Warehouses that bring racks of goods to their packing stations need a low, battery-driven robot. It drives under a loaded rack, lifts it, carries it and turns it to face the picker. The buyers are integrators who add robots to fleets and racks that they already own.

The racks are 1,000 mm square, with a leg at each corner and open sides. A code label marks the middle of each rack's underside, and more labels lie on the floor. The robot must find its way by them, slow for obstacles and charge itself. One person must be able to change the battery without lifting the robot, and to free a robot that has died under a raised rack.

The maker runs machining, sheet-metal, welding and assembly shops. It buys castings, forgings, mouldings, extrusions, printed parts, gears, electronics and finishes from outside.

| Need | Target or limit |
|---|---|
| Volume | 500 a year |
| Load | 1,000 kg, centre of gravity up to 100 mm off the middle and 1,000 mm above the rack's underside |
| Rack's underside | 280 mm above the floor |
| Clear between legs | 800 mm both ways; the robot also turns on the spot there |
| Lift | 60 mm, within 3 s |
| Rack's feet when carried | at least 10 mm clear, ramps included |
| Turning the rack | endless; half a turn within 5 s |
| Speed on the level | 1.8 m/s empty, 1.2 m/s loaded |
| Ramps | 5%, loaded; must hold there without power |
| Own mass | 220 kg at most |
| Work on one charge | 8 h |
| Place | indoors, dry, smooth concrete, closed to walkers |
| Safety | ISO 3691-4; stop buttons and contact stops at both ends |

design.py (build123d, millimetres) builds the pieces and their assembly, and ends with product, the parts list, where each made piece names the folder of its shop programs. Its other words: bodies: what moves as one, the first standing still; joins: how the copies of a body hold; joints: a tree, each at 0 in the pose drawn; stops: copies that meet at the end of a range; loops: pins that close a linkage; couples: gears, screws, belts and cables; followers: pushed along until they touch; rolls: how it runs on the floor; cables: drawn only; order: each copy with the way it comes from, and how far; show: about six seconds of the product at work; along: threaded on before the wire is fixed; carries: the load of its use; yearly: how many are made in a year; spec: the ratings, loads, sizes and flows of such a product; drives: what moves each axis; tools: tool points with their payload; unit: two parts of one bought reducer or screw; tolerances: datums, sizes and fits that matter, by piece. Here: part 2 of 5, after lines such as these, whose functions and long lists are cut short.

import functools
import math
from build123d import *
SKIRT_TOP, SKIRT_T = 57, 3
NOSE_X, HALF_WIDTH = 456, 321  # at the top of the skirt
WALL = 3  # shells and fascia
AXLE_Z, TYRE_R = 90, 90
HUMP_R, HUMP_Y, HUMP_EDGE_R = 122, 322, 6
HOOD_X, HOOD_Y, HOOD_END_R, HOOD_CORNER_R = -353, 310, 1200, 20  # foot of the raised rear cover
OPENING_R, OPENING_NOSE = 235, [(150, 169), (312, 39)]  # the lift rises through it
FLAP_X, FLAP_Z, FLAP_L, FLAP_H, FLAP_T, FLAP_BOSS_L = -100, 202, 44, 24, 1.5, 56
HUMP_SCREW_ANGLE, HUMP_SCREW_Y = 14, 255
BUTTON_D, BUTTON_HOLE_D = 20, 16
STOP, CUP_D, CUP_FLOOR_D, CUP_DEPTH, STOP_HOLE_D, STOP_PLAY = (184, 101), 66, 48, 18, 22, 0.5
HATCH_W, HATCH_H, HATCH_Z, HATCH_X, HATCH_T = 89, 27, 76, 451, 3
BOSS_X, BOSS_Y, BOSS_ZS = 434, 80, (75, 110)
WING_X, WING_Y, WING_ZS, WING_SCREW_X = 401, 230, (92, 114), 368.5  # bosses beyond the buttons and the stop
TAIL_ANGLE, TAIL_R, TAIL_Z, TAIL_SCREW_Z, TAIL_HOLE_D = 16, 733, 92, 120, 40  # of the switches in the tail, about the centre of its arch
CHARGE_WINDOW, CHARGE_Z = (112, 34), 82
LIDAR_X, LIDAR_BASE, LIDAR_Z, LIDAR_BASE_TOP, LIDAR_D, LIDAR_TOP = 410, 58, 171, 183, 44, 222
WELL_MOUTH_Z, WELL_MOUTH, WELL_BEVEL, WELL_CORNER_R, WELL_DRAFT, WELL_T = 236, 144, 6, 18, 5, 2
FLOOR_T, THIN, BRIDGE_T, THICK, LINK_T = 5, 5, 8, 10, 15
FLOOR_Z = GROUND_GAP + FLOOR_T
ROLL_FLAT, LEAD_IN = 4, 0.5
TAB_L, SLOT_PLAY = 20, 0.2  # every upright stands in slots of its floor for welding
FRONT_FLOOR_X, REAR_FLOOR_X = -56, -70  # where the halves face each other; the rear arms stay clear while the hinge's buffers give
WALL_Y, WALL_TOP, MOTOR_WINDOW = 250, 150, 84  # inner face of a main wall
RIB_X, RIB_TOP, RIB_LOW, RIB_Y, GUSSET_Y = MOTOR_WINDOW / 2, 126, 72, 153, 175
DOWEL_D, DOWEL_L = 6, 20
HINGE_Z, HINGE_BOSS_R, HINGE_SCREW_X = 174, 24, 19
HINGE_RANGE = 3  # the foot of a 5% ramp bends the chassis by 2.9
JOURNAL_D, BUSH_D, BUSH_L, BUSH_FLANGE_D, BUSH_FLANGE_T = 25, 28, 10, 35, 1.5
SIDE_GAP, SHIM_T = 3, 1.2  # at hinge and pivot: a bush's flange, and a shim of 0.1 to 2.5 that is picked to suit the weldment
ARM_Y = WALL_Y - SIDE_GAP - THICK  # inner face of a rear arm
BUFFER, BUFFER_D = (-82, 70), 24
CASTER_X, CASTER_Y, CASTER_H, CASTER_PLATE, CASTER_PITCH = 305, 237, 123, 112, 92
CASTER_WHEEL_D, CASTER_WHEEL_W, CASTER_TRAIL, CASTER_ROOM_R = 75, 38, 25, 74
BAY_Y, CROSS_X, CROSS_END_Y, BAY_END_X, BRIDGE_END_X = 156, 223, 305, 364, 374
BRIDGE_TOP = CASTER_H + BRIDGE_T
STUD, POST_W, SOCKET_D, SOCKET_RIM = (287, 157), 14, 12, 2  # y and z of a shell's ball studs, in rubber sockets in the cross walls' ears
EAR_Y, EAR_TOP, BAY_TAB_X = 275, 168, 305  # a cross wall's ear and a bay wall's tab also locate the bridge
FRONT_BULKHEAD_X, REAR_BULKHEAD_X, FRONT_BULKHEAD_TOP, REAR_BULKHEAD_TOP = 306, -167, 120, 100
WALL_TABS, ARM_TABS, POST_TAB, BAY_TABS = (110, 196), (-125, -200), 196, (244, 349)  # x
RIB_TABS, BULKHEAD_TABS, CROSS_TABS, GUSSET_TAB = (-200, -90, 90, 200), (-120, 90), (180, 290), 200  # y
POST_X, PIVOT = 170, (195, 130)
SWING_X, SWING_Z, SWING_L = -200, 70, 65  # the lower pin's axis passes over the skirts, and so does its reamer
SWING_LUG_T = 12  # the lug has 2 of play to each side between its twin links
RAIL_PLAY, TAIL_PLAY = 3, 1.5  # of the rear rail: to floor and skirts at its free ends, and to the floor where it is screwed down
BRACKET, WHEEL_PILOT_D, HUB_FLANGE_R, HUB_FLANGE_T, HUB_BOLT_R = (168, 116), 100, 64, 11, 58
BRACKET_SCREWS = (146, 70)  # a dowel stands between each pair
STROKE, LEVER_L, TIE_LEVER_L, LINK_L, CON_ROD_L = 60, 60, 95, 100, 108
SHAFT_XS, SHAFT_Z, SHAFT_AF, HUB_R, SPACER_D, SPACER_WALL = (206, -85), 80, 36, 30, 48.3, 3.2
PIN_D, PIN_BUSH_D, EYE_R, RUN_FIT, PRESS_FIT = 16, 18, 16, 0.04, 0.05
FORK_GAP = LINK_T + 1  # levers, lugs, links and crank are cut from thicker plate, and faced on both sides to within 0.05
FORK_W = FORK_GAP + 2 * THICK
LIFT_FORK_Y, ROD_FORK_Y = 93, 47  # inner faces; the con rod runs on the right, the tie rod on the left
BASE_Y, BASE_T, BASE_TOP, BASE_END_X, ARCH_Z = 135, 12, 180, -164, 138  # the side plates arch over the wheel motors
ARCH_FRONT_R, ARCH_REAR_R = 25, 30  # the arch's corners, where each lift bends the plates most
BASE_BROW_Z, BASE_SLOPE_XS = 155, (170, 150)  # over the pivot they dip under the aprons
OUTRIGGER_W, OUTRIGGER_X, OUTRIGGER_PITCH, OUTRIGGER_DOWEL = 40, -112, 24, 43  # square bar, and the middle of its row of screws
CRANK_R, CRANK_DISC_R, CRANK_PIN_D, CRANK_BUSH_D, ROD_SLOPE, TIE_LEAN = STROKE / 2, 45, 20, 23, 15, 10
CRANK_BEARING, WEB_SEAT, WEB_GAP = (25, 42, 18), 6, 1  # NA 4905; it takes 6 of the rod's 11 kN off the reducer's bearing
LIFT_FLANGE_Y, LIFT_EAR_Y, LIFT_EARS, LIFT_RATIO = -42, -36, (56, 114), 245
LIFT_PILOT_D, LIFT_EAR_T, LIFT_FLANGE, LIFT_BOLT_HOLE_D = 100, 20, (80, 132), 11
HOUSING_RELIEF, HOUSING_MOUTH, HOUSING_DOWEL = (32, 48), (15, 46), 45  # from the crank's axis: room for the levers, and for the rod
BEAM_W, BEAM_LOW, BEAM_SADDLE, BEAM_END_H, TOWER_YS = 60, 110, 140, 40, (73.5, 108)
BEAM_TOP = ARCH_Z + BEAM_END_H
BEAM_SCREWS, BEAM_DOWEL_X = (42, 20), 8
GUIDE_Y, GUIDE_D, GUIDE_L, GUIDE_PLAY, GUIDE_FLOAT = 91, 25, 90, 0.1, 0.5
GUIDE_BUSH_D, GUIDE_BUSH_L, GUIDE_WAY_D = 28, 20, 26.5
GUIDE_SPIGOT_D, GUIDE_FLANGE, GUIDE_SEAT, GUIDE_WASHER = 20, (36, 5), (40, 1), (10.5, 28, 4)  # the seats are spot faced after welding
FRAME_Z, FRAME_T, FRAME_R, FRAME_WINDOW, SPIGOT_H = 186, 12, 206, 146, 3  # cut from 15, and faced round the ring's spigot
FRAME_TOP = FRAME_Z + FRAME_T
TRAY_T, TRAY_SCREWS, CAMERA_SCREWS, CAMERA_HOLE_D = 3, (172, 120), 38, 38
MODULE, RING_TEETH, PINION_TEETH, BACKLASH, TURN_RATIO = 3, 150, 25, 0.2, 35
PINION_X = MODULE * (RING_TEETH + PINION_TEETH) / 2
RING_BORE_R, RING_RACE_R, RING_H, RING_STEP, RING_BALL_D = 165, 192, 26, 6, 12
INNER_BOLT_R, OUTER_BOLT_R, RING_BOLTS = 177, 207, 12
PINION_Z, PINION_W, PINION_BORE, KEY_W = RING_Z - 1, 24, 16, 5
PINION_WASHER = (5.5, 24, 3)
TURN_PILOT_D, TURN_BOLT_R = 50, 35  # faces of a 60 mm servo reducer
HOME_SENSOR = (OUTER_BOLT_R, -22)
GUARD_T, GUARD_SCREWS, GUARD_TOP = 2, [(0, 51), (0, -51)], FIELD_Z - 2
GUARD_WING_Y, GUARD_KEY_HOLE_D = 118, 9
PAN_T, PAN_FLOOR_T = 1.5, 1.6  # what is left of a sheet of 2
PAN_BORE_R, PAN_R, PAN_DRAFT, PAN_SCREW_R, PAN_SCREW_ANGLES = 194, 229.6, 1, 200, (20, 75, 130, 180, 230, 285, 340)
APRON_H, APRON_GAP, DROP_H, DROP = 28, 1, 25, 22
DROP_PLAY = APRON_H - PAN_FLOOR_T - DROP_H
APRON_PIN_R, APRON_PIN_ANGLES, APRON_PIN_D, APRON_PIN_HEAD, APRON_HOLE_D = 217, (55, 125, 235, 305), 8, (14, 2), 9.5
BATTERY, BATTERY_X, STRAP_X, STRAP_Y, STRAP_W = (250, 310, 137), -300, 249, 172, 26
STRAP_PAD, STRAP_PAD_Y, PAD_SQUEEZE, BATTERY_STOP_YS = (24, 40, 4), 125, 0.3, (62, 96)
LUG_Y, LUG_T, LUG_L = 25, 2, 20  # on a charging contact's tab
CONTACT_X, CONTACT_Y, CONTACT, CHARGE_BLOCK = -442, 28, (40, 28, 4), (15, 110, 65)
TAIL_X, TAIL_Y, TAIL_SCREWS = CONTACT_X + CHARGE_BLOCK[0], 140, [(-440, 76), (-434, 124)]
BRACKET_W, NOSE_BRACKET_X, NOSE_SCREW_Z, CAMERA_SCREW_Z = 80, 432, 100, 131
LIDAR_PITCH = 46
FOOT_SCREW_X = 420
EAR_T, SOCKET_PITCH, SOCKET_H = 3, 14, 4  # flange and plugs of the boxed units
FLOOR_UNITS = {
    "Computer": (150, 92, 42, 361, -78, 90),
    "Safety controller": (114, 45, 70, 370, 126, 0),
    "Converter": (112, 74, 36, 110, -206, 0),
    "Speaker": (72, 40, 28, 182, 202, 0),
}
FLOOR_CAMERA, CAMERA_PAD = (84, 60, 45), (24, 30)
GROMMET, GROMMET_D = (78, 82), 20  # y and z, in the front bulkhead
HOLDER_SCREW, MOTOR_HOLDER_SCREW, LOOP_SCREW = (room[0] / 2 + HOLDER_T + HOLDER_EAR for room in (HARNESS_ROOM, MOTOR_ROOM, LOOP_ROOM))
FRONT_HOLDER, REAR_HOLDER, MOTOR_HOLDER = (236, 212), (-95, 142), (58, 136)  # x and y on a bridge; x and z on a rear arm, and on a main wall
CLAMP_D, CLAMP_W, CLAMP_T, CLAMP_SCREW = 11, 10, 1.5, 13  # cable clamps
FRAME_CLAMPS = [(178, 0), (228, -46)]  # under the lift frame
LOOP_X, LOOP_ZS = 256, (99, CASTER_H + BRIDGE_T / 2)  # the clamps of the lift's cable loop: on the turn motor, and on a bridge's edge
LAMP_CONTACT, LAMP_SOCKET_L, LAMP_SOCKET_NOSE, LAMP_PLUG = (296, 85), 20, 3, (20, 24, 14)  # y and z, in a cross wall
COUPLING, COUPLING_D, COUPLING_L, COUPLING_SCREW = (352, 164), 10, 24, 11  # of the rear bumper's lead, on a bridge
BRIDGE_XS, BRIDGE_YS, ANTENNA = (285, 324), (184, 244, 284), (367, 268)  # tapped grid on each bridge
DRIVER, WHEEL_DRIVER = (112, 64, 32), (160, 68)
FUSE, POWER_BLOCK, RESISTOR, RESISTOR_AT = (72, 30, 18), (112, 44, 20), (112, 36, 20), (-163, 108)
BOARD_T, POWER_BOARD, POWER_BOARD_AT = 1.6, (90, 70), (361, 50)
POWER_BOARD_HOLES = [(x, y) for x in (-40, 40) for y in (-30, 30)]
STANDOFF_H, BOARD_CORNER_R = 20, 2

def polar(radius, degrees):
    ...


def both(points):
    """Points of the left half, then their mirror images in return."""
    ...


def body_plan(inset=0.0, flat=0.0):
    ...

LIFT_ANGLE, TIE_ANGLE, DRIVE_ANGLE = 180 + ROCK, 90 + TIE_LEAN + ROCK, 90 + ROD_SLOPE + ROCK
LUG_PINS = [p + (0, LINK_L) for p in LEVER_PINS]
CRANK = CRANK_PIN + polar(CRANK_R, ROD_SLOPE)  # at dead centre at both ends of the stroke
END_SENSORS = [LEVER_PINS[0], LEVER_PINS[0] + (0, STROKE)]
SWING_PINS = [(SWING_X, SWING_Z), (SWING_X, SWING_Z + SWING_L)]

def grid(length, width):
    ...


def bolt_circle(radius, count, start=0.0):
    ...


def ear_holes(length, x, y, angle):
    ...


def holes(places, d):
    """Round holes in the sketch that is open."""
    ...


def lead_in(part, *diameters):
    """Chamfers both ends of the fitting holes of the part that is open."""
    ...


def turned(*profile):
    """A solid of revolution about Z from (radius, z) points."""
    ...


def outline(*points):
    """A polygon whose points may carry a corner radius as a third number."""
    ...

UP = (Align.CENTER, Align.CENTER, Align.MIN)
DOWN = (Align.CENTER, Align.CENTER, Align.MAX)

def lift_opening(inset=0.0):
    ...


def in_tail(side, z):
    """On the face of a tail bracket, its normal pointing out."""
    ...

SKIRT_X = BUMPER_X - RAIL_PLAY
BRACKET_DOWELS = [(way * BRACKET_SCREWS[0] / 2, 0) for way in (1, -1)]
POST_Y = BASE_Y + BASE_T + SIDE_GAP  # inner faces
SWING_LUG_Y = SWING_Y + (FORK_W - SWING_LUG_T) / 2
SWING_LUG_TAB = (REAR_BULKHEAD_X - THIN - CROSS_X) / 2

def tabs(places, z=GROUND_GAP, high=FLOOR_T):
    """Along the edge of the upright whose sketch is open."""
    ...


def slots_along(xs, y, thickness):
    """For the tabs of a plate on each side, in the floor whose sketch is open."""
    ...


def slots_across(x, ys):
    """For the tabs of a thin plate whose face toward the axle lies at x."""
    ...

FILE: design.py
def floor_plan(start, notch_x, notch_y, loose_rail=False):
    """One half's floor with its nose toward +X; a rail that slides off has play all round."""
    with BuildSketch() as plan:
        add(body_plan(SKIRT_T, ROLL_FLAT))
        if loose_rail:
            with Locations((SKIRT_X, 0)):
                Rectangle(NOSE_X, 2 * HALF_WIDTH, align=(Align.MIN, Align.CENTER), mode=Mode.SUBTRACT)
            add(Pos(RAIL_PLAY - TAIL_PLAY, 0) * body_plan(SKIRT_T + RAIL_PLAY, ROLL_FLAT))
        add(outline(*both([(start, notch_y), (notch_x, notch_y), (notch_x, HALF_WIDTH), (NOSE_X, HALF_WIDTH)])), mode=Mode.INTERSECT)
        for side in (1, -1):
            holes([(CASTER_X, side * CASTER_Y)], 2 * CASTER_ROOM_R)
            with Locations((CASTER_X, side * CASTER_Y)):
                RectangleRounded(CASTER_PLATE + 2, CASTER_PLATE + 2, 11, mode=Mode.SUBTRACT)  # the caster goes in from below
            slots_across(CROSS_X, [side * y for y in CROSS_TABS])
        slots_along(BAY_TABS, BAY_Y, THIN)
    return plan.sketch


def make_front_floor():
    with BuildPart() as part:
        with BuildSketch():
            add(floor_plan(FRONT_FLOOR_X, BRACKET[0] / 2 + 4, WALL_Y + THICK))
            slots_along(WALL_TABS, WALL_Y, THICK)
            slots_along([POST_TAB], POST_Y, LINK_T)
            slots_across(-RIB_X, RIB_TABS)
            slots_across(RIB_X, (GUSSET_TAB, -GUSSET_TAB))
            slots_across(FRONT_BULKHEAD_X, BULKHEAD_TABS)
            holes([(PINION_X, 0)], 52)  # the turn motor's encoder cover dips into it
            RectangleRounded(FLOOR_CAMERA[1] + 2, FLOOR_CAMERA[0] + 2, 5, mode=Mode.SUBTRACT)  # the floor camera goes in from below
            holes([p for length, _, _, *at in FLOOR_UNITS.values() for p in ear_holes(length, *at)], 4)
            holes([Vector(POWER_BOARD_AT) + p for p in POWER_BOARD_HOLES], 3)
            holes([(FOOT_SCREW_X, side * BOSS_Y) for side in (1, -1)], 5)
            holes([Vector(FLOOR_UNITS["Speaker"][3:5]) + p for p in grid(16, 16)], 8.5)
        extrude(amount=FLOOR_T, dir=(0, 0, 1))
    return part.part


def make_camera_pad():
    """Laps the floor's opening; the camera's screw lies on the origin."""
    with BuildPart() as part:
        with BuildSketch():
            with Locations((CAMERA_PAD[0] / 2 - 5, 0)):
                RectangleRounded(*CAMERA_PAD, 2)
            holes([(0, 0)], 4)
        extrude(amount=THIN)
    return part.part


CHARGE_SCREWS = [(CONTACT_X + CHARGE_BLOCK[0] / 2, y) for y in (46, -46)]
TAIL_BRACKET_W, TAIL_FOOT_SCREWS = 44, [(-21, 12), (-21, -12)]  # from the bracket's face


def tail_foot(side):
    """On the floor under a tail bracket's face; X points out."""
    face = in_tail(side, FLOOR_Z)
    return Plane(face.origin, x_dir=face.z_dir, z_dir=(0, 0, 1)).location


def make_rear_floor():
    feet = [(tail_foot(side) * Pos(*p)).position for side in (1, -1) for p in TAIL_FOOT_SCREWS]
    with BuildPart() as part:
        with BuildSketch():
            add(floor_plan(-REAR_FLOOR_X, 104, ARM_Y + THICK, loose_rail=True))
            slots_along(ARM_TABS, ARM_Y, THICK)
            slots_along([SWING_LUG_TAB], SWING_LUG_Y, SWING_LUG_T)
            slots_across(-REAR_BULKHEAD_X, BULKHEAD_TABS)
            holes([(-x, y) for x, y in both(TAIL_SCREWS)], 6)
            holes([(-p.X, p.Y) for p in feet], 5)
        extrude(amount=FLOOR_T, dir=(0, 0, 1))
    return part.part


def make_tail_plate():
    """Carries the rear bumper rail, the battery's stops and the charge block; with it off, the battery slides out."""
    with BuildPart() as part:
        with BuildSketch():
            add(body_plan(SKIRT_T, ROLL_FLAT))
            with Locations((TAIL_X, 0)):
                Rectangle(60, 2 * TAIL_Y, align=(Align.MAX, Align.CENTER), mode=Mode.INTERSECT)
            slots_across(TAIL_X, [side * sum(BATTERY_STOP_YS) / 2 for side in (1, -1)])
            holes(both(TAIL_SCREWS), 6.6)
        extrude(amount=THIN, dir=(0, 0, 1))
        with Locations(*[Pos(*p) * Rot(180, 0, 0) for p in CHARGE_SCREWS]):
            CounterSinkHole(5.5 / 2, 11.2 / 2, counter_sink_angle=90)
    return part.part


HUMP_SEAT = Vector(polar(HUMP_R - WALL - 0.3, 90 - HUMP_SCREW_ANGLE)) + (0, AXLE_Z)


def pin_seat(x, z):
    """For a headed pin and its two screws, in the sketch that is open."""
    holes([(x, z)], JOURNAL_D)
    holes([(x + way * HINGE_SCREW_X, z) for way in (1, -1)], 5)


def make_main_wall():
    """Its outer face is free, so the holes are reamed from there after welding; its ear takes a screw through the hump."""
    end = BRACKET[0] / 2 + 2
    left, right = (tuple(HUMP_SEAT + polar(way * 8, -HUMP_SCREW_ANGLE))[:2] for way in (-1, 1))
    with BuildPart() as part:
        with BuildSketch():
            add(outline((FRONT_FLOOR_X, FLOOR_Z), (CROSS_X, FLOOR_Z), (CROSS_X, CASTER_H), (end + 30, CASTER_H, 10), (end + 3, WALL_TOP, 10), (-end, WALL_TOP, 6), (-end, 110, 10), (BUFFER[0] - 18, 90, 8), (BUFFER[0] - 18, 50, 8), (FRONT_FLOOR_X, 42)))
            add(outline((-HINGE_BOSS_R - 8, WALL_TOP), (right[0] + 14, WALL_TOP), right, left, (-HINGE_BOSS_R - 2, HINGE_Z + 16, 20)))
            tabs(WALL_TABS)
            with Locations((0, AXLE_Z)):
                RectangleRounded(MOTOR_WINDOW, MOTOR_WINDOW, 8, mode=Mode.SUBTRACT)
                with Locations((0, MOTOR_WINDOW / 2)):
                    RectangleRounded(30, 16, 3, mode=Mode.SUBTRACT)  # the motor's socket passes
                holes(grid(*BRACKET_SCREWS), 8)
                holes(BRACKET_DOWELS, DOWEL_D)
            pin_seat(0, HINGE_Z)
            holes([BUFFER], 8)
            holes([PIVOT], JOURNAL_D + 5)  # the pivot post's reamer passes
            holes([*ear_holes(DRIVER[0], *WHEEL_DRIVER, 0), Vector(MOTOR_HOLDER) - (0, MOTOR_HOLDER_SCREW)], 4)
        extrude(amount=THICK)
        lead_in(part, JOURNAL_D, DOWEL_D)
        with Locations(Plane(HUMP_SEAT + (0, 0, THICK / 2), z_dir=(*polar(1, 90 - HUMP_SCREW_ANGLE), 0))):
            Hole(4 / 2, 10)
    return part.part


def make_axle_rib():
    half = [(WALL_Y, FLOOR_Z), (WALL_Y, RIB_TOP), (RIB_Y, RIB_TOP, 4), (RIB_Y, RIB_LOW, 4)]
    with BuildPart() as part:
        with BuildSketch():
            add(outline(*half, *[(-y, *rest) for y, *rest in reversed(half)]))
            tabs(RIB_TABS)
        extrude(amount=THIN)
    return part.part


def upright(start, end, top):
    return outline((start, FLOOR_Z), (end, FLOOR_Z), (end, top), (start, top))


def make_gusset():
    with BuildPart() as part:
        with BuildSketch():
            add(outline((GUSSET_Y, FLOOR_Z), (WALL_Y, FLOOR_Z), (WALL_Y, RIB_TOP), (WALL_Y - 15, RIB_TOP, 4), (GUSSET_Y, FLOOR_Z + 15, 4)))
            tabs([GUSSET_TAB])
        extrude(amount=THIN)
    return part.part


def make_cross_wall():
    with BuildPart() as part:
        with BuildSketch():
            add(outline((BAY_Y + THIN, FLOOR_Z), (CROSS_END_Y, FLOOR_Z), (CROSS_END_Y, EAR_TOP, 12), (EAR_Y, EAR_TOP, 6), (EAR_Y, CASTER_H), (BAY_Y + THIN, CASTER_H)))
            tabs(CROSS_TABS)
            holes([STUD], SOCKET_D)
            holes([LAMP_CONTACT], 8)
        extrude(amount=THIN)
    return part.part


def make_bay_wall():
    with BuildPart() as part:
        with BuildSketch():
            add(upright(CROSS_X, BAY_END_X, CASTER_H))
            tabs(BAY_TABS)
            tabs([BAY_TAB_X], CASTER_H, BRIDGE_T - 1)
        extrude(amount=THIN)
    return part.part


def make_front_bulkhead():
    with BuildPart() as part:
        with BuildSketch():
            add(upright(-BAY_Y, BAY_Y, FRONT_BULKHEAD_TOP))
            tabs(BULKHEAD_TABS)
            holes([(y, NOSE_SCREW_Z) for y in (25, -25)], 5)
            holes([GROMMET], GROMMET_D)
        extrude(amount=THIN)
    return part.part


def make_rear_bulkhead():
    with BuildPart() as part:
        with BuildSketch():
            add(upright(-ARM_Y, ARM_Y, REAR_BULKHEAD_TOP))
            tabs(BULKHEAD_TABS)
        extrude(amount=THIN)
    return part.part


def make_battery_stop():
    with BuildPart() as part:
        with BuildSketch():
            add(upright(*BATTERY_STOP_YS, FLOOR_Z + 25))
            tabs([sum(BATTERY_STOP_YS) / 2])
        extrude(amount=THIN)
    return part.part


LOOP_HOLE_DEPTH = 8


def make_caster_bridge():
    """Flat and tapped through, so that one piece serves all four corners."""
    with BuildPart() as part:
        with BuildSketch():
            add(outline((CROSS_X, BAY_Y), (BRIDGE_END_X, BAY_Y, 4), (BRIDGE_END_X, HALF_WIDTH), (CROSS_X, HALF_WIDTH)))
            add(body_plan(10), mode=Mode.INTERSECT)
            holes([Vector(CASTER_X, CASTER_Y) + p for p in grid(CASTER_PITCH, CASTER_PITCH)], 8)
            with Locations((CROSS_X, EAR_Y - SLOT_PLAY / 2)):
                Rectangle(THIN + SLOT_PLAY / 2, 50, align=Align.MIN, mode=Mode.SUBTRACT)
            slots_along([BAY_TAB_X], BAY_Y, THIN)
            holes([(STRAP_X, STRAP_Y)], 6)
            holes([(x, y) for x in BRIDGE_XS for y in BRIDGE_YS] + [(WING_SCREW_X, WING_Y), ANTENNA, Vector(FRONT_HOLDER) + (0, HOLDER_SCREW), Vector(COUPLING) + (0, COUPLING_SCREW)], 4)
        extrude(amount=BRIDGE_T, dir=(0, 0, 1))
        with Locations(Pos(LOOP_X + LOOP_SCREW, BAY_Y, BRIDGE_T / 2) * Rot(90, 0, 0)):
            Hole(4 / 2, LOOP_HOLE_DEPTH)
    return part.part


def make_pivot_post():
    x, z = PIVOT
    top = z + HINGE_BOSS_R
    with BuildPart() as part:
        with BuildSketch():
            add(outline((POST_X, FLOOR_Z), (CROSS_X, FLOOR_Z), (CROSS_X, top, 20), (POST_X, top, 20)))
            tabs([POST_TAB])
            pin_seat(x, z)
        extrude(amount=LINK_T)
        lead_in(part, JOURNAL_D)
    return part.part


BUFFER_HOLE_D = BUFFER_D + round(2 * math.dist(BUFFER, (0, HINGE_Z)) * math.radians(HINGE_RANGE), 1)


SERVICE_SCREW_Z, SERVICE_SCREW_PITCH = 166, 18


def make_rear_arm():
    """Reaches over the axle rib and the wheel motor to the hinge, whose seat is reamed from outside after welding."""
    low, high, front = HINGE_Z - HINGE_BOSS_R, HINGE_Z + HINGE_BOSS_R, -RIB_X - THIN - 12
    with BuildPart() as part:
        with BuildSketch():
            add(outline((-CROSS_X, FLOOR_Z), (REAR_FLOOR_X, FLOOR_Z), (front + 3, 50, 4), (front + 3, RIB_LOW + 20, 20), (front, low, 10), (HINGE_BOSS_R + 4, low, 18), (HINGE_BOSS_R + 4, high, 18), (-70, high, 30), (-CROSS_X, CASTER_H + 20, 10)))
            tabs(ARM_TABS)
            holes([(0, HINGE_Z)], BUSH_D)
            holes([BUFFER], BUFFER_HOLE_D)
            holes(SWING_PINS[:1], PIN_BUSH_D + 4)  # the swing lug's reamer passes
            holes([Vector(REAR_HOLDER) - (0, HOLDER_SCREW), *ear_holes(RESISTOR[0], *RESISTOR_AT, 0)], 4)
            holes([(FLAP_X + way * SERVICE_SCREW_PITCH / 2, SERVICE_SCREW_Z) for way in (1, -1)], 4)
        extrude(amount=THICK)
        lead_in(part, BUSH_D)
    return part.part


def make_swing_lug():
    """Stands between the cross wall and the bulkhead."""
    with BuildPart() as part:
        with BuildSketch():
            add(upright(-CROSS_X, REAR_BULKHEAD_X - THIN, SWING_Z + EYE_R + 4))
            tabs([SWING_LUG_TAB])
            holes(SWING_PINS[:1], PIN_BUSH_D)
        extrude(amount=SWING_LUG_T)
        lead_in(part, PIN_BUSH_D)
    return part.part


def groove(d, z, width):
    """Down to d, from z up, in the pin that is open."""
    add(turned((d / 2, z), (d, z), (d, z + width), (d / 2, z + width)), mode=Mode.SUBTRACT)


RELIEF = (1.5, 0.3)  # width and depth, at a ground shoulder
HINGE_HEAD = (50, 5)
HINGE_PIN_L, PIVOT_PIN_L = (seat + SIDE_GAP + BUSH_L - 0.5 for seat in (THICK, LINK_T))


def make_hinge_pin(length):
    with BuildPart() as part:
        Cylinder(HINGE_HEAD[0] / 2, HINGE_HEAD[1], align=DOWN)
        Cylinder((JOURNAL_D - RUN_FIT) / 2, length, align=UP)
        ends = part.faces().filter_by(Plane.XY).sort_by(Axis.Z)
        chamfer(ends[0].edges() + ends[-1].edges(), 1)
        groove(JOURNAL_D - RUN_FIT - 2 * RELIEF[1], 0, RELIEF[0])
        with Locations((HINGE_SCREW_X, 0), (-HINGE_SCREW_X, 0)):
            Hole(5.5 / 2, HINGE_HEAD[1])
    return part.part


def make_sleeve(d, length, bore, head=None):
    """A screw clamps it; its foot stands on z = 0."""
    with BuildPart() as part:
        Cylinder((d - RUN_FIT) / 2, length, align=UP)
        if head:
            with Locations((0, 0, length)):
                Cylinder(head[0] / 2, head[1], align=UP)
        ends = part.faces().filter_by(Plane.XY).sort_by(Axis.Z)
        chamfer(ends[0].edges() + ends[-1].edges(), 0.5)
        Hole(bore / 2)
    return part.part


BUFFER_SLEEVE = (PIN_D, 19, 8.5, (BUFFER_D, 3))
CRANK_SLEEVE = (CRANK_PIN_D, LINK_T + FORK_GAP + WEB_SEAT, 8.5)


def make_buffer_sleeve():
    return make_sleeve(*BUFFER_SLEEVE)


def make_crank_pin():
    return make_sleeve(*CRANK_SLEEVE)


# ---------------------------------------------------------------- lift
HOUSING_SCREWS = [CRANK + p for p in grid(*LIFT_EARS)]
HOUSING_DOWELS = [(0, HOUSING_DOWEL), (0, -HOUSING_DOWEL)]
GUIDES = [(0, GUIDE_Y), (0, -GUIDE_Y)]
BEAM_END_Z = ARCH_Z + BEAM_END_H / 2
BASE_SCREWS = [(x, BEAM_END_Z + z) for x, z in grid(*BEAM_SCREWS)]
BASE_DOWELS = [(way * BEAM_DOWEL_X, BEAM_END_Z) for way in (1, -1)]
OUTRIGGER_SCREWS = [(OUTRIGGER_X + k * OUTRIGGER_PITCH, SWING_PINS[1][1]) for k in (-1, 0, 1)]
OUTRIGGER_DOWELS = [(OUTRIGGER_X + way * OUTRIGGER_DOWEL, SWING_PINS[1][1]) for way in (1, -1)]
BASE_BUSHES = [*[(x, SHAFT_Z) for x in SHAFT_XS], PIVOT]
# x and y of the rubber rests under the drop apron's edge: on a side plate, and on an outrigger
APRON_RESTS = [(way * round(math.sqrt((PAN_R - APRON_GAP) ** 2 - y * y)), y) for way, y in ((1, BASE_Y + BASE_T / 2), (-1, BASE_Y + BASE_T + OUTRIGGER_W / 2))]
REST_STUD_L, REST_HOLE_DEPTH = 6, 8


def make_side_plate(side):
    """Of the lift's base; its inner face is z = 0 on the right, and z = BASE_T on the left."""
    low, front, rear, arch = FLOOR_Z + 6, SHAFT_XS[0] + HUB_R, SHAFT_XS[1] - HUB_R, RIB_X + THIN
    over, beyond = CRANK.Y + MOTOR_WINDOW / 2, CRANK.X + MOTOR_WINDOW / 2 + MOTOR_SOCKET[1]
    motors = [(arch - 7, ARCH_Z, 4), (arch, over, 4), (beyond, over, 8), (beyond, low, 6)] if side > 0 else [(arch, ARCH_Z, ARCH_FRONT_R), (arch, low, 6)]
    with BuildPart() as part:
        with BuildSketch():
            add(outline(
                (front, low, 20), (front, PIVOT[1] - 10, 20), (SHAFT_XS[0], BASE_BROW_Z, 20), (BASE_SLOPE_XS[0], BASE_BROW_Z, 6), (BASE_SLOPE_XS[1], BASE_TOP, 15), (BASE_END_X, BASE_TOP, 15),
                (BASE_END_X, REAR_BULKHEAD_TOP + 12, 10), (rear, 92, 20), (rear, 48, 25), (-arch - 9, 48, 20), (-arch - 9, ARCH_Z, ARCH_REAR_R), *motors,
            ))
            holes(BASE_BUSHES, BUSH_D)
            holes(BASE_SCREWS, 9)
            holes(BASE_DOWELS + OUTRIGGER_DOWELS, DOWEL_D)
            if side > 0:
                holes(END_SENSORS, 8)
            else:
                holes(HOUSING_SCREWS, LIFT_BOLT_HOLE_D)
                holes([CRANK + p for p in HOUSING_DOWELS], DOWEL_D)
        extrude(amount=BASE_T)
        lead_in(part, BUSH_D, DOWEL_D)
        with Locations(*[Pos(x, y, BASE_T * (side > 0)) * Rot(90 - 90 * side, 0, 0) for x, y in OUTRIGGER_SCREWS]):
            CounterSinkHole(LIFT_BOLT_HOLE_D / 2, 22.4 / 2, counter_sink_angle=90)
        with Locations(Pos(APRON_RESTS[0][0], BASE_BROW_Z, BASE_T / 2) * Rot(-90, 0, 0)):
            Hole(4 / 2, REST_HOLE_DEPTH)
    return part.part


def make_base_plate():
    """The left side: it also arches over the lift motor."""
    return make_side_plate(1)


def make_drive_plate():
    """The right side: it carries the crank's housing."""
    return make_side_plate(-1)


OUTRIGGER_ENDS = (SWING_X - EYE_R, BASE_END_X, OUTRIGGER_X + OUTRIGGER_DOWEL + 10)
DOWEL_DEPTH = DOWEL_L - BASE_T + 1


def make_outrigger():
    """Carries the lift's base back past the battery to a swing link; z = 0 lies on the side plate."""
    tail, step, front = OUTRIGGER_ENDS
    with BuildPart() as part:
        with BuildSketch(Plane.XZ):
            add(outline((front, 0), (front, OUTRIGGER_W), (tail, OUTRIGGER_W), (tail, OUTRIGGER_W - LINK_T), (step, OUTRIGGER_W - LINK_T), (step, 0)))
        extrude(amount=OUTRIGGER_W / 2, both=True)
        with Locations((SWING_X, 0)):
            Hole(PIN_BUSH_D / 2)
        lead_in(part, PIN_BUSH_D)
        for places, d, depth in ((OUTRIGGER_SCREWS, 10, 21), (OUTRIGGER_DOWELS, DOWEL_D, DOWEL_DEPTH)):
            with Locations(*[Pos(x, 0) * Rot(180, 0, 0) for x, _ in places]):
                Hole(d / 2, depth)
        with Locations(*[Pos(APRON_RESTS[1][0], way * OUTRIGGER_W / 2, OUTRIGGER_W / 2) * Rot(-90 * way, 0, 0) for way in (1, -1)]):
            Hole(4 / 2, REST_HOLE_DEPTH)  # in both faces, so that it serves either side
    return part.part


HOUSING_L, HOUSING_BACK = BASE_Y + LIFT_EAR_Y, BEAM_W / 2 - CRANK.X
CRANK_WEB_Z = LINK_T + FORK_GAP  # from the reducer's output flange
HOUSING_DEPTH = LIFT_EAR_Y - LIFT_FLANGE_Y + CRANK_WEB_Z + LINK_T + WEB_GAP
BEARING_SHOULDER_D = CRANK_BEARING[1] - 6

def make_crank_housing():
    """Holds the reducer's pilot and the crank's outer bearing in line, and butts on the beam: the rod always pushes that way."""
    front, high = LIFT_FLANGE[0] / 2, LIFT_FLANGE[1] / 2
    with BuildPart() as part:
        with BuildSketch():
            add(outline(*both([(HOUSING_BACK, high), (front, high), (front, HOUSING_RELIEF[1]), HOUSING_RELIEF])))
            holes(grid(*LIFT_EARS), LIFT_BOLT_HOLE_D)
            holes([(0, 0)], BEARING_SHOULDER_D)
        extrude(amount=HOUSING_L)
        with BuildSketch():
            Circle(LIFT_PILOT_D / 2)
            with Locations((HOUSING_MOUTH[0], 0)):
                Rectangle(front, 2 * HOUSING_MOUTH[1], align=(Align.MIN, Align.CENTER))
        extrude(amount=HOUSING_DEPTH, mode=Mode.SUBTRACT)
        Cone(LIFT_PILOT_D / 2 + LEAD_IN, LIFT_PILOT_D / 2, LEAD_IN, align=UP, mode=Mode.SUBTRACT)
        Cylinder(CRANK_BEARING[1] / 2, HOUSING_DEPTH + CRANK_BEARING[2], align=UP, mode=Mode.SUBTRACT)
        with Locations(*[(x, y, HOUSING_L) for x, y in HOUSING_DOWELS]):
            Hole(DOWEL_D / 2, DOWEL_DEPTH)
    return part.part


def make_cross_beam():
    """Joins the side plates over the wheel motors, dips under the tie rod and the rack camera, and has both guides' bores."""
    inner, outer = TOWER_YS
    half = [(outer, BEAM_LOW), (outer, ARCH_Z), (BASE_Y, ARCH_Z), (BASE_Y, BEAM_TOP), (inner, BEAM_TOP), (inner, BEAM_SADDLE)]
    with BuildPart() as part:
        with BuildSketch(Plane.YZ):
            add(outline(*half, *[(-y, z) for y, z in reversed(half)]))
        extrude(amount=BEAM_W / 2, both=True)
        with Locations(*[(x, y, BEAM_TOP) for x, y in GUIDES]):
            Hole(GUIDE_WAY_D / 2)
            CounterSinkHole(GUIDE_BUSH_D / 2, GUIDE_BUSH_D / 2 + LEAD_IN, GUIDE_BUSH_L, counter_sink_angle=90)
        for places, d, depth in ((BASE_SCREWS, 8, 17), (BASE_DOWELS, DOWEL_D, DOWEL_DEPTH)):
            with Locations(*[Pos(x, side * BASE_Y, z) * Rot(-90 * side, 0, 0) for side in (1, -1) for x, z in places]):
                Hole(d / 2, depth)
    return part.part


GUIDE_Z, GUIDE_SPIGOT_L, GUIDE_THREAD_L = FRAME_Z + GUIDE_SEAT[1], FRAME_T + SPIGOT_H - GUIDE_SEAT[1] - 1, 24


def make_guide_post(play=GUIDE_PLAY):
    """The face of its flange lies on z = 0."""
    flange_d, flange_t = GUIDE_FLANGE
    with BuildPart() as part:
        Cylinder((GUIDE_D - play) / 2, flange_t + GUIDE_L, align=DOWN)
        Cylinder((GUIDE_SPIGOT_D - RUN_FIT) / 2, GUIDE_SPIGOT_L, align=UP)
        ends = part.faces().filter_by(Plane.XY).sort_by(Axis.Z)
        chamfer(ends[0].edges() + ends[-1].edges(), 1)
        Cylinder(flange_d / 2, flange_t, align=DOWN)
        groove(GUIDE_D - play - 2 * RELIEF[1], -flange_t - RELIEF[0], RELIEF[0])
        groove(GUIDE_SPIGOT_D - RUN_FIT - 2 * RELIEF[1], 0, RELIEF[0])
        with Locations((0, 0, GUIDE_SPIGOT_L)):
            Hole(10 / 2, GUIDE_THREAD_L)
    return part.part


def make_floating_post():
    return make_guide_post(GUIDE_FLOAT)


# Each end of a shaft has a ground washer, and a shim of 0.1 to 2.5 that is picked to leave 0.2 of play to the bush's flange.
SHOULDER_Y, SHAFT_END_Y, SHAFT_WASHER = LIFT_FORK_Y + FORK_W + 0.1, BASE_Y + BASE_T - 1, (JOURNAL_D, 42, 3)
SPACERS = {"Fork spacer": FORK_GAP, "Short spacer": LIFT_FORK_Y - ROD_FORK_Y - FORK_W, "Front spacer": 2 * ROD_FORK_Y, "Rear spacer": LIFT_FORK_Y + ROD_FORK_Y}


def make_cross_shaft():
    with BuildPart() as part:
        with BuildSketch():
            RegularPolygon(SHAFT_AF / 2, 6, major_radius=False)
        extrude(amount=SHOULDER_Y, both=True)
        Cylinder((JOURNAL_D - RUN_FIT) / 2, 2 * SHAFT_END_Y)
        chamfer([e for e in part.edges().filter_by(GeomType.CIRCLE) if abs(e.arc_center.Z) > BASE_Y], 1)
    return part.part


def make_spacer(length):
    return make_ring(SPACER_D - 2 * SPACER_WALL, SPACER_D, length)


def make_lever(length, angle):
    """The broached hexagon clocks it: its arm stands at angle when the lift is down and X lies along the lift levers."""
    turn, lean = angle - LIFT_ANGLE, math.degrees(math.acos((HUB_R - EYE_R) / length))
    eye = Vector(polar(length, turn))
    with BuildPart() as part:
        with BuildSketch():
            Circle(HUB_R)
            with Locations(eye):
                Circle(EYE_R)
            add(outline(polar(HUB_R, turn + lean), *[tuple(eye + polar(EYE_R, turn + way * lean))[:2] for way in (1, -1)], polar(HUB_R, turn - lean)))
            RegularPolygon((SHAFT_AF + RUN_FIT) / 2, 6, major_radius=False, mode=Mode.SUBTRACT)
            holes([eye], PIN_D)
        extrude(amount=THICK)
        lead_in(part, PIN_D)
    return part.part


def make_lift_lever():
    return make_lever(LEVER_L, LIFT_ANGLE)


def make_drive_lever():
    return make_lever(LEVER_L, DRIVE_ANGLE)


def make_tie_lever():
    return make_lever(TIE_LEVER_L, TIE_ANGLE)


def make_swing_link():
    """One of a pair, which holds both pins in double shear."""
    with BuildPart() as part:
        with BuildSketch():
            SlotCenterPoint((SWING_L / 2, 0), (0, 0), 2 * EYE_R)
            holes([(0, 0), (SWING_L, 0)], PIN_D)
        extrude(amount=THICK)
        lead_in(part, PIN_D)
    return part.part


def make_link(length, waist=20, big_eye=PIN_BUSH_D):
    """A bar with a bush at each end."""
    with BuildPart() as part:
        with BuildSketch() as bar:
            Rectangle(length, waist, align=(Align.MIN, Align.CENTER))
            Circle(EYE_R + (big_eye > PIN_BUSH_D))
            with Locations((length, 0)):
                Circle(EYE_R)
            fillet([v for v in bar.vertices() if abs(abs(v.Y) - waist / 2) < 0.01], 15)
            holes([(0, 0)], big_eye)
            holes([(length, 0)], PIN_BUSH_D)
        extrude(amount=LINK_T)
        lead_in(part, PIN_BUSH_D, big_eye)
    return part.part


def make_tie_rod():
    return make_link(SHAFT_XS[0] - SHAFT_XS[1], 18)


def make_con_rod():
    return make_link(CON_ROD_L, 22, CRANK_BUSH_D)


PIN_HEAD, PIN_GROOVE_D, PIN_GROOVE_W, PIN_TIP = (22, 3), 12, 1.35, 2.5
PIN_GROOVE_Z = FORK_W + 0.5


def make_link_pin():
    """The head lies under z = 0; the groove takes a DIN 6799 clip."""
    with BuildPart() as part:
        Cylinder(PIN_HEAD[0] / 2, PIN_HEAD[1], align=DOWN)
        Cylinder((PIN_D - RUN_FIT) / 2, PIN_GROOVE_Z + PIN_GROOVE_W + PIN_TIP, align=UP)
        ends = part.faces().filter_by(Plane.XY).sort_by(Axis.Z)
        chamfer(ends[0].edges() + ends[-1].edges(), 0.8)
        groove(PIN_D - RUN_FIT - 2 * RELIEF[1], 0, RELIEF[0])
        groove(PIN_GROOVE_D, PIN_GROOVE_Z, PIN_GROOVE_W)
    return part.part


FLANGE_HOLES, CRANK_DOWEL, CRANK_DOWEL_DEPTH = bolt_circle(CRANK_R, 6), (0, -CRANK_R), 8
CRANK_DOWEL_SEAT_D, CRANK_DOWEL_PROUD = 5.97, CRANK_DOWEL_DEPTH - 0.5  # the dowel is tight in the crank, and slips into the flange's 6 H7
CRANK_PINS = [FLANGE_HOLES[0], FLANGE_HOLES[2]]  # the rod's, and one that ties the web where the rod never swings
CRANK_SCREWS = [p for p in FLANGE_HOLES if p not in CRANK_PINS]
JOURNAL_FIT, WEB_SHOULDER_D = 0.015, 30


def make_crank():
    """The rod's pin lies toward +X; the middle hole sits on the reducer's pilot."""
    with BuildPart() as part:
        with BuildSketch():
            Circle(CRANK_DISC_R)
            holes([(0, 0), *CRANK_PINS], CRANK_PIN_D)
            holes([CRANK_DOWEL], CRANK_DOWEL_SEAT_D)
        extrude(amount=LINK_T)
        lead_in(part, CRANK_PIN_D, CRANK_DOWEL_SEAT_D)
        with Locations(*[(x, y, LINK_T) for x, y in CRANK_SCREWS]):
            CounterSinkHole(9 / 2, 18 / 2, counter_sink_angle=90)
    return part.part


CRANK_WEB_L = LINK_T + WEB_GAP + CRANK_BEARING[2]


def make_crank_web():
    """Closes the crank beyond the rod, and runs in the housing's bearing."""
    with BuildPart() as part:
        Cylinder(CRANK_DISC_R, LINK_T, align=UP)
        Cylinder(WEB_SHOULDER_D / 2, LINK_T + WEB_GAP, align=UP)
        Cylinder((CRANK_BEARING[0] + JOURNAL_FIT) / 2, CRANK_WEB_L, align=UP)
        chamfer(part.faces().sort_by(Axis.Z)[-1].edges(), 1)
        groove(CRANK_BEARING[0] - 2 * RELIEF[1], LINK_T + WEB_GAP, RELIEF[0])
        with Locations(*CRANK_PINS):
            Cylinder(CRANK_PIN_D / 2, WEB_SEAT, align=UP, mode=Mode.SUBTRACT)
            Cone(CRANK_PIN_D / 2 + LEAD_IN, CRANK_PIN_D / 2, LEAD_IN, align=UP, mode=Mode.SUBTRACT)
        with Locations(*[(x, y, LINK_T) for x, y in CRANK_PINS]):
            CounterSinkHole(9 / 2, 18 / 2, counter_sink_angle=90)
    return part.part


TURN_SCREWS = [Vector(PINION_X, 0) + p for p in bolt_circle(TURN_BOLT_R, 4, 45)]
PAN_SCREWS = [polar(PAN_SCREW_R, angle) for angle in PAN_SCREW_ANGLES]
APRON_PINS = [polar(APRON_PIN_R, angle) for angle in APRON_PIN_ANGLES]


SPIGOT_R, GUIDE_DRILL_D = RING_BORE_R - RUN_FIT / 2, GUIDE_SPIGOT_D - 2


def frame_plan():
    with BuildSketch() as plan:
        Circle(FRAME_R)
        add(outline(*[(x, way * y, *r) for way in (1, -1) for x, y, *r in [(PINION_X + 37, 35, 12), (LUG_PINS[0].X + 22, 133, 8), (130, 133)][::way]]))
    return plan.sketch


def frame_blank():
    """As cut and drilled."""
    with BuildPart() as part:
        with BuildSketch():
            add(frame_plan())
            RectangleRounded(FRAME_WINDOW, FRAME_WINDOW, WELL_CORNER_R, mode=Mode.SUBTRACT)
            with Locations((128, 0), (-128, 0)):
                SlotOverall(130, 50, rotation=90, mode=Mode.SUBTRACT)
            holes(bolt_circle(INNER_BOLT_R, RING_BOLTS) + [HOME_SENSOR], 8)
            holes(GUIDES, GUIDE_DRILL_D)
            holes(grid(*TRAY_SCREWS), 5)
            holes([(PINION_X, 0)], TURN_PILOT_D)
            holes(TURN_SCREWS, 5.5)
            holes([Vector(PINION_X, 0) + p for p in GUARD_SCREWS] + PAN_SCREWS, 4)
            holes([(x, y - CLAMP_SCREW) for x, y in FRAME_CLAMPS], 4)
        extrude(amount=FRAME_T + SPIGOT_H)
    return part.part


def make_lift_frame():
    """After welding, one set-up faces the ring's seat, cuts its spigot and bores for the turn reducer: that sets the gears' centres.

    A second one faces and bores the seats of both posts, which sets them parallel.
    """
    top = FRAME_T + SPIGOT_H
    with BuildPart() as part:
        add(frame_blank())
        add(turned((SPIGOT_R, FRAME_T), (2 * FRAME_R, FRAME_T), (2 * FRAME_R, top), (SPIGOT_R - LEAD_IN, top), (SPIGOT_R, top - LEAD_IN)), mode=Mode.SUBTRACT)
        with Locations(*GUIDES):
            Cylinder(GUIDE_SEAT[0] / 2, GUIDE_SEAT[1], align=UP, mode=Mode.SUBTRACT)
            Cylinder(GUIDE_SPIGOT_D / 2, top, align=UP, mode=Mode.SUBTRACT)
        with Locations(*[(x, y, GUIDE_SEAT[1]) for x, y in GUIDES]):
            Cone(GUIDE_SPIGOT_D / 2 + LEAD_IN, GUIDE_SPIGOT_D / 2, LEAD_IN, align=UP, mode=Mode.SUBTRACT)
    return part.part


def make_frame_lug():
    high = FRAME_Z - LUG_PINS[0].Y
    with BuildPart() as part:
        with BuildSketch():
            Circle(EYE_R)
            add(outline((EYE_R, 0), (EYE_R + 2, high), (-EYE_R - 2, high), (-EYE_R, 0)))
            Circle(PIN_D / 2, mode=Mode.SUBTRACT)
        extrude(amount=THICK)
        lead_in(part, PIN_D)
    return part.part


def make_camera_tray():
    with BuildPart() as part:
        with BuildSketch():
            RectangleRounded(TRAY_SCREWS[0] + 18, TRAY_SCREWS[1] + 18, 8)
            Circle(CAMERA_HOLE_D / 2, mode=Mode.SUBTRACT)
            holes(grid(*TRAY_SCREWS), 5.5)
            holes(grid(CAMERA_SCREWS, CAMERA_SCREWS), 3)
        extrude(amount=TRAY_T)
    return part.part


# ---------------------------------------------------------------- turntable
def gear_outline(teeth):
    """Involute teeth of 20 degrees, with a gap toward +X."""
    pitch_r = MODULE * teeth / 2
    base_r, root_r, tip_r = polar(pitch_r, 20)[0], pitch_r - 1.25 * MODULE, pitch_r + MODULE
    involute = lambda r: math.degrees(math.tan(math.acos(min(base_r / r, 1))) - math.acos(min(base_r / r, 1)))
    half = lambda r: math.degrees((math.pi * MODULE - BACKLASH) / 4 / pitch_r) + involute(pitch_r) - involute(r)
    start_r = max(root_r + 0.9, base_r)
    foot = half(start_r) + math.degrees(0.9 / root_r)
    middle = 180 / teeth
    with BuildLine() as tooth:
        for way in (1, -1):
            ThreePointArc(polar(root_r, middle + way * foot), polar(root_r + 0.4, middle + way * (foot + 3 * half(start_r)) / 4), polar(start_r, middle + way * half(start_r)))
            ThreePointArc(*[polar(r, middle + way * half(r)) for r in (start_r, pitch_r, tip_r)])
        Line(polar(tip_r, middle - half(tip_r)), polar(tip_r, middle + half(tip_r)))
        Line(polar(root_r, middle + foot), polar(root_r, 3 * middle - foot))
    return Face(Wire([edge.rotate(Axis.Z, 2 * middle * k) for k in range(teeth) for edge in tooth.edges()]))


KEYWAY_TO = PINION_BORE / 2 + 2.3  # DIN 6885


def make_pinion():
    with BuildPart() as part:
        with BuildSketch():
            add(gear_outline(PINION_TEETH))
            Circle(PINION_BORE / 2, mode=Mode.SUBTRACT)
            Rectangle(KEYWAY_TO, KEY_W, align=(Align.MIN, Align.CENTER), mode=Mode.SUBTRACT)
        extrude(amount=PINION_W, dir=(0, 0, 1))
        Cone(PINION_BORE / 2 + LEAD_IN, PINION_BORE / 2, LEAD_IN, align=UP, mode=Mode.SUBTRACT)
    return part.part


GUARD_R = MODULE * (PINION_TEETH + 2) / 2 + 1.5 + GUARD_T


def make_pinion_guard():
    """A hood over the pinion, open toward the ring; it stands on the lift frame. Its hollow wings fill the nose of the collar's
    opening, flush with the apron, so that no finger gets under the collar's edge while the lift is down."""
    inside, high = GUARD_R - GUARD_T, GUARD_TOP + 0.5 - FRAME_TOP
    with BuildSketch() as wings:
        add(Pos(-PINION_X, 0) * lift_opening(OPENING_R - PAN_R - PAN_T))
        Rectangle(2 * PINION_X, 2 * GUARD_WING_Y, mode=Mode.INTERSECT)
        with Locations((-PINION_X, 0)):
            Circle(PAN_R + PAN_T + 1, mode=Mode.SUBTRACT)
    with BuildPart() as part:
        extrude(wings.sketch, high, dir=(0, 0, 1))
        with BuildSketch():
            add(wings.sketch)
            offset(amount=-GUARD_T)
        extrude(amount=high - GUARD_T, dir=(0, 0, 1), mode=Mode.SUBTRACT)
        with Locations(*GUARD_SCREWS):
            Hole(GUARD_KEY_HOLE_D / 2)
        with BuildSketch():
            SlotCenterToCenter(math.dist(*GUARD_SCREWS), 14, rotation=90)
            holes(GUARD_SCREWS, 4.5)
        extrude(amount=EAR_T)
        Cylinder(GUARD_R, high, align=UP)
        Cylinder(inside, high - GUARD_T, align=UP, mode=Mode.SUBTRACT)
        Hole(PINION_WASHER[1] / 2 + 1)  # the pinion's washer fills it
        with Locations((-PINION_X, 0)):
            Cylinder(MODULE * (RING_TEETH + 2) / 2 + 2, high, align=UP, mode=Mode.SUBTRACT)
    return part.part


PAN_H, PAN_NOTCH_D, PAN_SENSOR_HOLE_D = GUARD_TOP - FRAME_TOP, 2 * GUARD_R + 1, 12


def pan_room(grow, high, nose=False, inset=0.0):
    """What lies inside the face (0) or the back (PAN_T) of the gear pan, or with its nose, of an apron."""
    floor = 0 if grow else PAN_FLOOR_T
    with BuildPart() as part:
        with BuildSketch(Plane.XY.offset(floor)):
            if nose:
                add(lift_opening(OPENING_R - PAN_R - grow + inset))
            else:
                Circle(PAN_R + grow)
        extrude(amount=high - floor, taper=-PAN_DRAFT)
        fillet(part.faces().sort_by(Axis.Z)[0].edges(), 3 + grow)
    return part.part


def make_gear_pan():
    """Keeps fingers from the ring's teeth, and their grease from the electrics."""
    with BuildPart() as part:
        add(pan_room(PAN_T, PAN_H))
        add(pan_room(0, PAN_H + 1), mode=Mode.SUBTRACT)
        with BuildSketch():
            Circle(PAN_BORE_R)
            for places, d in (([(PINION_X, 0)], PAN_NOTCH_D), ([HOME_SENSOR], PAN_SENSOR_HOLE_D), (PAN_SCREWS + APRON_PINS, 4.5)):
                with Locations(*places):
                    Circle(d / 2)
        extrude(amount=PAN_H, mode=Mode.SUBTRACT)
    return part.part


def apron_opening():
    with BuildSketch() as opening:
        add(frame_plan())
        offset(amount=1)
    return opening.sketch


def make_apron(high, hole_d, inset=0.0):
    """Drawn upside down."""
    with BuildPart() as part:
        add(pan_room(PAN_T, high, True, inset))
        add(pan_room(0, high + 1, True, inset), mode=Mode.SUBTRACT)
        with BuildSketch():
            add(apron_opening())
            with Locations(*APRON_PINS):
                Circle(hole_d / 2)
        extrude(amount=2 * PAN_FLOOR_T, mode=Mode.SUBTRACT)
    return part.part


LIFT_APRON, DROP_APRON = (APRON_H, 4.5), (DROP_H, APRON_HOLE_D, PAN_T + APRON_GAP)
APRON_PIN_L, APRON_THREAD_L = DROP_PLAY + PAN_FLOOR_T + DROP, 9


def make_lift_apron():
    """Hangs from the gear pan and rises with it, so that no finger gets between the lift and the shells."""
    return make_apron(*LIFT_APRON)


def make_drop_apron():
    """Stays on its rests until the heads of four pins pick it up; nothing but its weight takes it down again."""
    return make_apron(*DROP_APRON)


def make_apron_pin():
    """Hangs head down; the head lies under z = 0."""
    with BuildPart() as part:
        Cylinder(APRON_PIN_HEAD[0] / 2, APRON_PIN_HEAD[1], align=DOWN)
        Cylinder(APRON_PIN_D / 2, APRON_PIN_L, align=UP)
        ends = part.faces().filter_by(Plane.XY).sort_by(Axis.Z)
        chamfer(ends[0].edges() + ends[-1].edges(), LEAD_IN)
        with Locations((0, 0, APRON_PIN_L)):
            Hole(4 / 2, APRON_THREAD_L)
    return part.part


# ---------------------------------------------------------------- brackets for the electrics
def bent_strip(points, thickness, width):
    """A strip along Y whose middle runs through (x, z) points, bent at an inner radius of one thickness."""
    with BuildPart() as part:
        with BuildSketch(Plane.XZ):
            with BuildLine():
                FilletPolyline(*points, radius=1.5 * thickness)
            trace(line_width=thickness)
        extrude(amount=width / 2, both=True)
    return part.part


BRACKET_SHEET, FASCIA_BRACKET_W = 3, 24
MID = BRACKET_SHEET / 2
STRAP_Z = FLOOR_Z + BATTERY[2] + (1 - PAD_SQUEEZE) * STRAP_PAD[2]
NOSE_BRACKET = [(FRONT_BULKHEAD_X + THIN + MID, NOSE_SCREW_Z - 12), (FRONT_BULKHEAD_X + THIN + MID, LIDAR_Z - MID), (NOSE_BRACKET_X - MID, LIDAR_Z - MID), (NOSE_BRACKET_X - MID, HATCH_Z - 14)]
FASCIA_BRACKET = [(FOOT_SCREW_X - 9, FLOOR_Z + MID), (BOSS_X - MID, FLOOR_Z + MID), (BOSS_X - MID, BOSS_ZS[1] + 9)]
WING_BRACKET = [(WING_SCREW_X - 5.5, BRIDGE_TOP + MID), (WING_X - MID, BRIDGE_TOP + MID), (WING_X - MID, WING_ZS[0] - 9)]
STRAP = [(way * y, z + MID) for way in (-1, 1) for y, z in [(BAY_Y + MID, STRAP_Z), (BAY_Y + MID, BRIDGE_TOP), (STRAP_Y + 10, BRIDGE_TOP)][::way]]
TAIL_BRACKET = [(TAIL_FOOT_SCREWS[0][0] - 9, MID), (-MID, MID), (-MID, TAIL_SCREW_Z + 6 - FLOOR_Z)]
SERVICE_Y, SERVICE_W = HOOD_Y - 14, 32  # its face, behind a side flap
SERVICE_BRACKET = [(ARM_Y + THICK + MID, SERVICE_SCREW_Z - 7), (ARM_Y + THICK + MID, FLAP_Z - 19), (SERVICE_Y - MID, FLAP_Z - 19), (SERVICE_Y - MID, FLAP_Z + 11.5)]
LIDAR_SCREWS = [(LIDAR_X + x, y) for x, y in ((-LIDAR_PITCH / 2, LIDAR_PITCH / 2), (-LIDAR_PITCH / 2, -LIDAR_PITCH / 2))]
# (leg, distance along it from its start, y, diameter)
NOSE_BRACKET_HOLES = [
    *[(0, 12, y, 5.5) for y in (25, -25)],
    *[(1, x - NOSE_BRACKET[1][0], y, 4) for x, y in LIDAR_SCREWS],
    (1, LIDAR_X - 10 - NOSE_BRACKET[1][0], 0, 22),  # the lidar's leads
    *[(2, NOSE_BRACKET[2][1] - CAMERA_SCREW_Z, y, 3.4) for y in (22, -22)],
    (2, NOSE_BRACKET[2][1] - HATCH_Z, 0, BUTTON_HOLE_D + 0.25),
]
TAIL_BRACKET_HOLES = [*[(0, 9, y, 5.5) for _, y in TAIL_FOOT_SCREWS], *[(1, z - FLOOR_Z - MID, 0, d) for z, d in ((TAIL_Z, STOP_HOLE_D + STOP_PLAY), (TAIL_SCREW_Z, 4))]]
SERVICE_BRACKET_HOLES = [*[(0, 7, way * SERVICE_SCREW_PITCH / 2, 4.5) for way in (1, -1)], (2, FLAP_Z - SERVICE_BRACKET[2][1], 0, BUTTON_HOLE_D + 0.25)]
FASCIA_BRACKET_HOLES = [(0, 9, 0, 5.5), *[(1, z - FASCIA_BRACKET[1][1], 0, 4.5) for z in BOSS_ZS]]
WING_BRACKET_HOLES = [(0, WING_SCREW_X - WING_BRACKET[0][0], 0, 4.5), *[(1, WING_BRACKET[1][1] - z, 0, 4.5) for z in WING_ZS]]
STRAP_HOLES = [(0, 10, 0, 6.6), (4, STRAP_Y - BAY_Y - MID, 0, 6.6)]


def make_bracket(points, thickness, width, pierced):
    with BuildPart() as part:
        add(bent_strip(points, thickness, width))
        for leg, along, y, d in pierced:
            way = (Vector(points[leg + 1]) - points[leg]).normalized()
            at = way * along + points[leg]
            with Locations(Plane((at.X, y, at.Y), z_dir=(-way.Y, 0, way.X))):
                Cylinder(d / 2, 2 * thickness, mode=Mode.SUBTRACT)
    return part.part


def make_nose_bracket():
    return make_bracket(NOSE_BRACKET, BRACKET_SHEET, BRACKET_W, NOSE_BRACKET_HOLES)


def make_fascia_bracket():
    return make_bracket(FASCIA_BRACKET, BRACKET_SHEET, FASCIA_BRACKET_W, FASCIA_BRACKET_HOLES)


def make_wing_bracket():
    return make_bracket(WING_BRACKET, BRACKET_SHEET, FASCIA_BRACKET_W, WING_BRACKET_HOLES)


def make_tail_bracket():
    return make_bracket(TAIL_BRACKET, BRACKET_SHEET, TAIL_BRACKET_W, TAIL_BRACKET_HOLES)


def make_service_bracket():
    return make_bracket(SERVICE_BRACKET, BRACKET_SHEET, SERVICE_W, SERVICE_BRACKET_HOLES)


def make_battery_strap():
    return make_bracket(STRAP, BRACKET_SHEET, STRAP_W, STRAP_HOLES)


CONTACT_SCREW_X, CONTACT_Z = 11, CHARGE_Z - FLOOR_Z - THIN


def make_charge_block():
    """Its face for the contacts lies on z = 0, and y is up."""
    thick, wide, high = CHARGE_BLOCK
    with BuildPart() as part:
        Box(wide, high, thick, align=(Align.CENTER, Align.MIN, Align.MAX))
        with Locations(*[(side * CONTACT_Y + way * CONTACT_SCREW_X, CONTACT_Z) for side in (1, -1) for way in (1, -1)]):
            Hole(4 / 2)
        with Locations(*[Pos(y, 0, -thick / 2) * Rot(90, 0, 0) for x, y in CHARGE_SCREWS]):
            Hole(5 / 2, 14)
    return part.part


def make_charge_contact():
    with BuildPart() as part:
        with BuildSketch():
            RectangleRounded(*CONTACT[:2], 3)
            SlotCenterPoint((0, LUG_Y / 2), (0, LUG_Y), 14)
            holes([(0, LUG_Y)], 4)
        extrude(amount=CONTACT[2])
        with Locations(*[(way * CONTACT_SCREW_X, 0, CONTACT[2]) for way in (1, -1)]):
            CounterSinkHole(4.5 / 2, 9 / 2, counter_sink_angle=90)
    return part.part


def make_power_board():
    with BuildPart() as part:
        with BuildSketch():
            RectangleRounded(*POWER_BOARD, BOARD_CORNER_R)
            holes(POWER_BOARD_HOLES, 3.2)
        extrude(amount=BOARD_T)
    return part.part


# ---------------------------------------------------------------- bought: standard parts
def make_ring(bore, outside, length):
    with BuildPart() as part:
        Cylinder(outside / 2, length, align=UP)
        Hole(bore / 2)
    return part.part


def make_pinion_washer():
    with BuildPart() as part:
        add(make_ring(*PINION_WASHER))
        with Locations((0, 0, PINION_WASHER[2])):
            CounterSinkHole(PINION_WASHER[0] / 2, 11.2 / 2, counter_sink_angle=90)
    return part.part


def make_flanged_bush():
    """The flange lies under z = 0."""
    with BuildPart() as part:
        Cylinder(BUSH_FLANGE_D / 2, BUSH_FLANGE_T, align=DOWN)
        Cylinder((BUSH_D + PRESS_FIT) / 2, BUSH_L, align=UP)
        Hole(JOURNAL_D / 2)
        lead_in(part, JOURNAL_D)
    return part.part


CAP_HEAD = {3: (5.5, 2.5), 4: (7, 3), 5: (8.5, 4), 6: (10, 5), 8: (13, 6), 10: (16, 8)}  # diameter, key
BUTTON_HEAD = {3: (5.7, 1.65, 2), 4: (7.6, 2.2, 2.5), 5: (9.5, 2.75, 3), 6: (10.5, 3.3, 4), 8: (14, 4.4, 5), 10: (17.5, 5.5, 6)}  # diameter, height, key


@functools.cache
def make_screw(standard, d, length):
    """ISO4762 cap, ISO7380 button, ISO10642 countersunk or TAPPING pan head."""
    if standard == "ISO4762":
        (wide, key), top = CAP_HEAD[d], d
        head = [(d / 2, 0), (wide / 2, 0), (wide / 2, 0.9 * top), (wide / 2 - 0.1 * top, top)]
    elif standard == "ISO10642":
        top, key = 0, BUTTON_HEAD[d][2]
        head = [(d / 2, -0.62 * d), (1.12 * d, 0)]
    elif standard == "TAPPING":
        top, key = 0.83 * d, 2.5
        head = [(d / 2, 0), (0.95 * d, 0), (0.95 * d, 0.58 * top), (0.62 * d, top)]
    else:
        wide, top, key = BUTTON_HEAD[d]
        head = [(d / 2, 0), (wide / 2, 0), (wide / 2, 0.15 * top), (0.42 * wide, 0.55 * top), (0.3 * wide, top)]
    tip = [(0.1 * d, -length), (d / 2, 0.8 * d - length)] if standard == "TAPPING" else [(d / 2 - 0.4, -length), (d / 2, 0.4 - length)]
    with BuildPart() as part:
        add(turned((0, -length), *tip, *head, (0, top)))
        with BuildSketch(Plane.XY.offset(top)):
            RegularPolygon(key / 2, 6, major_radius=False)
        extrude(amount=-0.4 * d, mode=Mode.SUBTRACT)
    return part.part
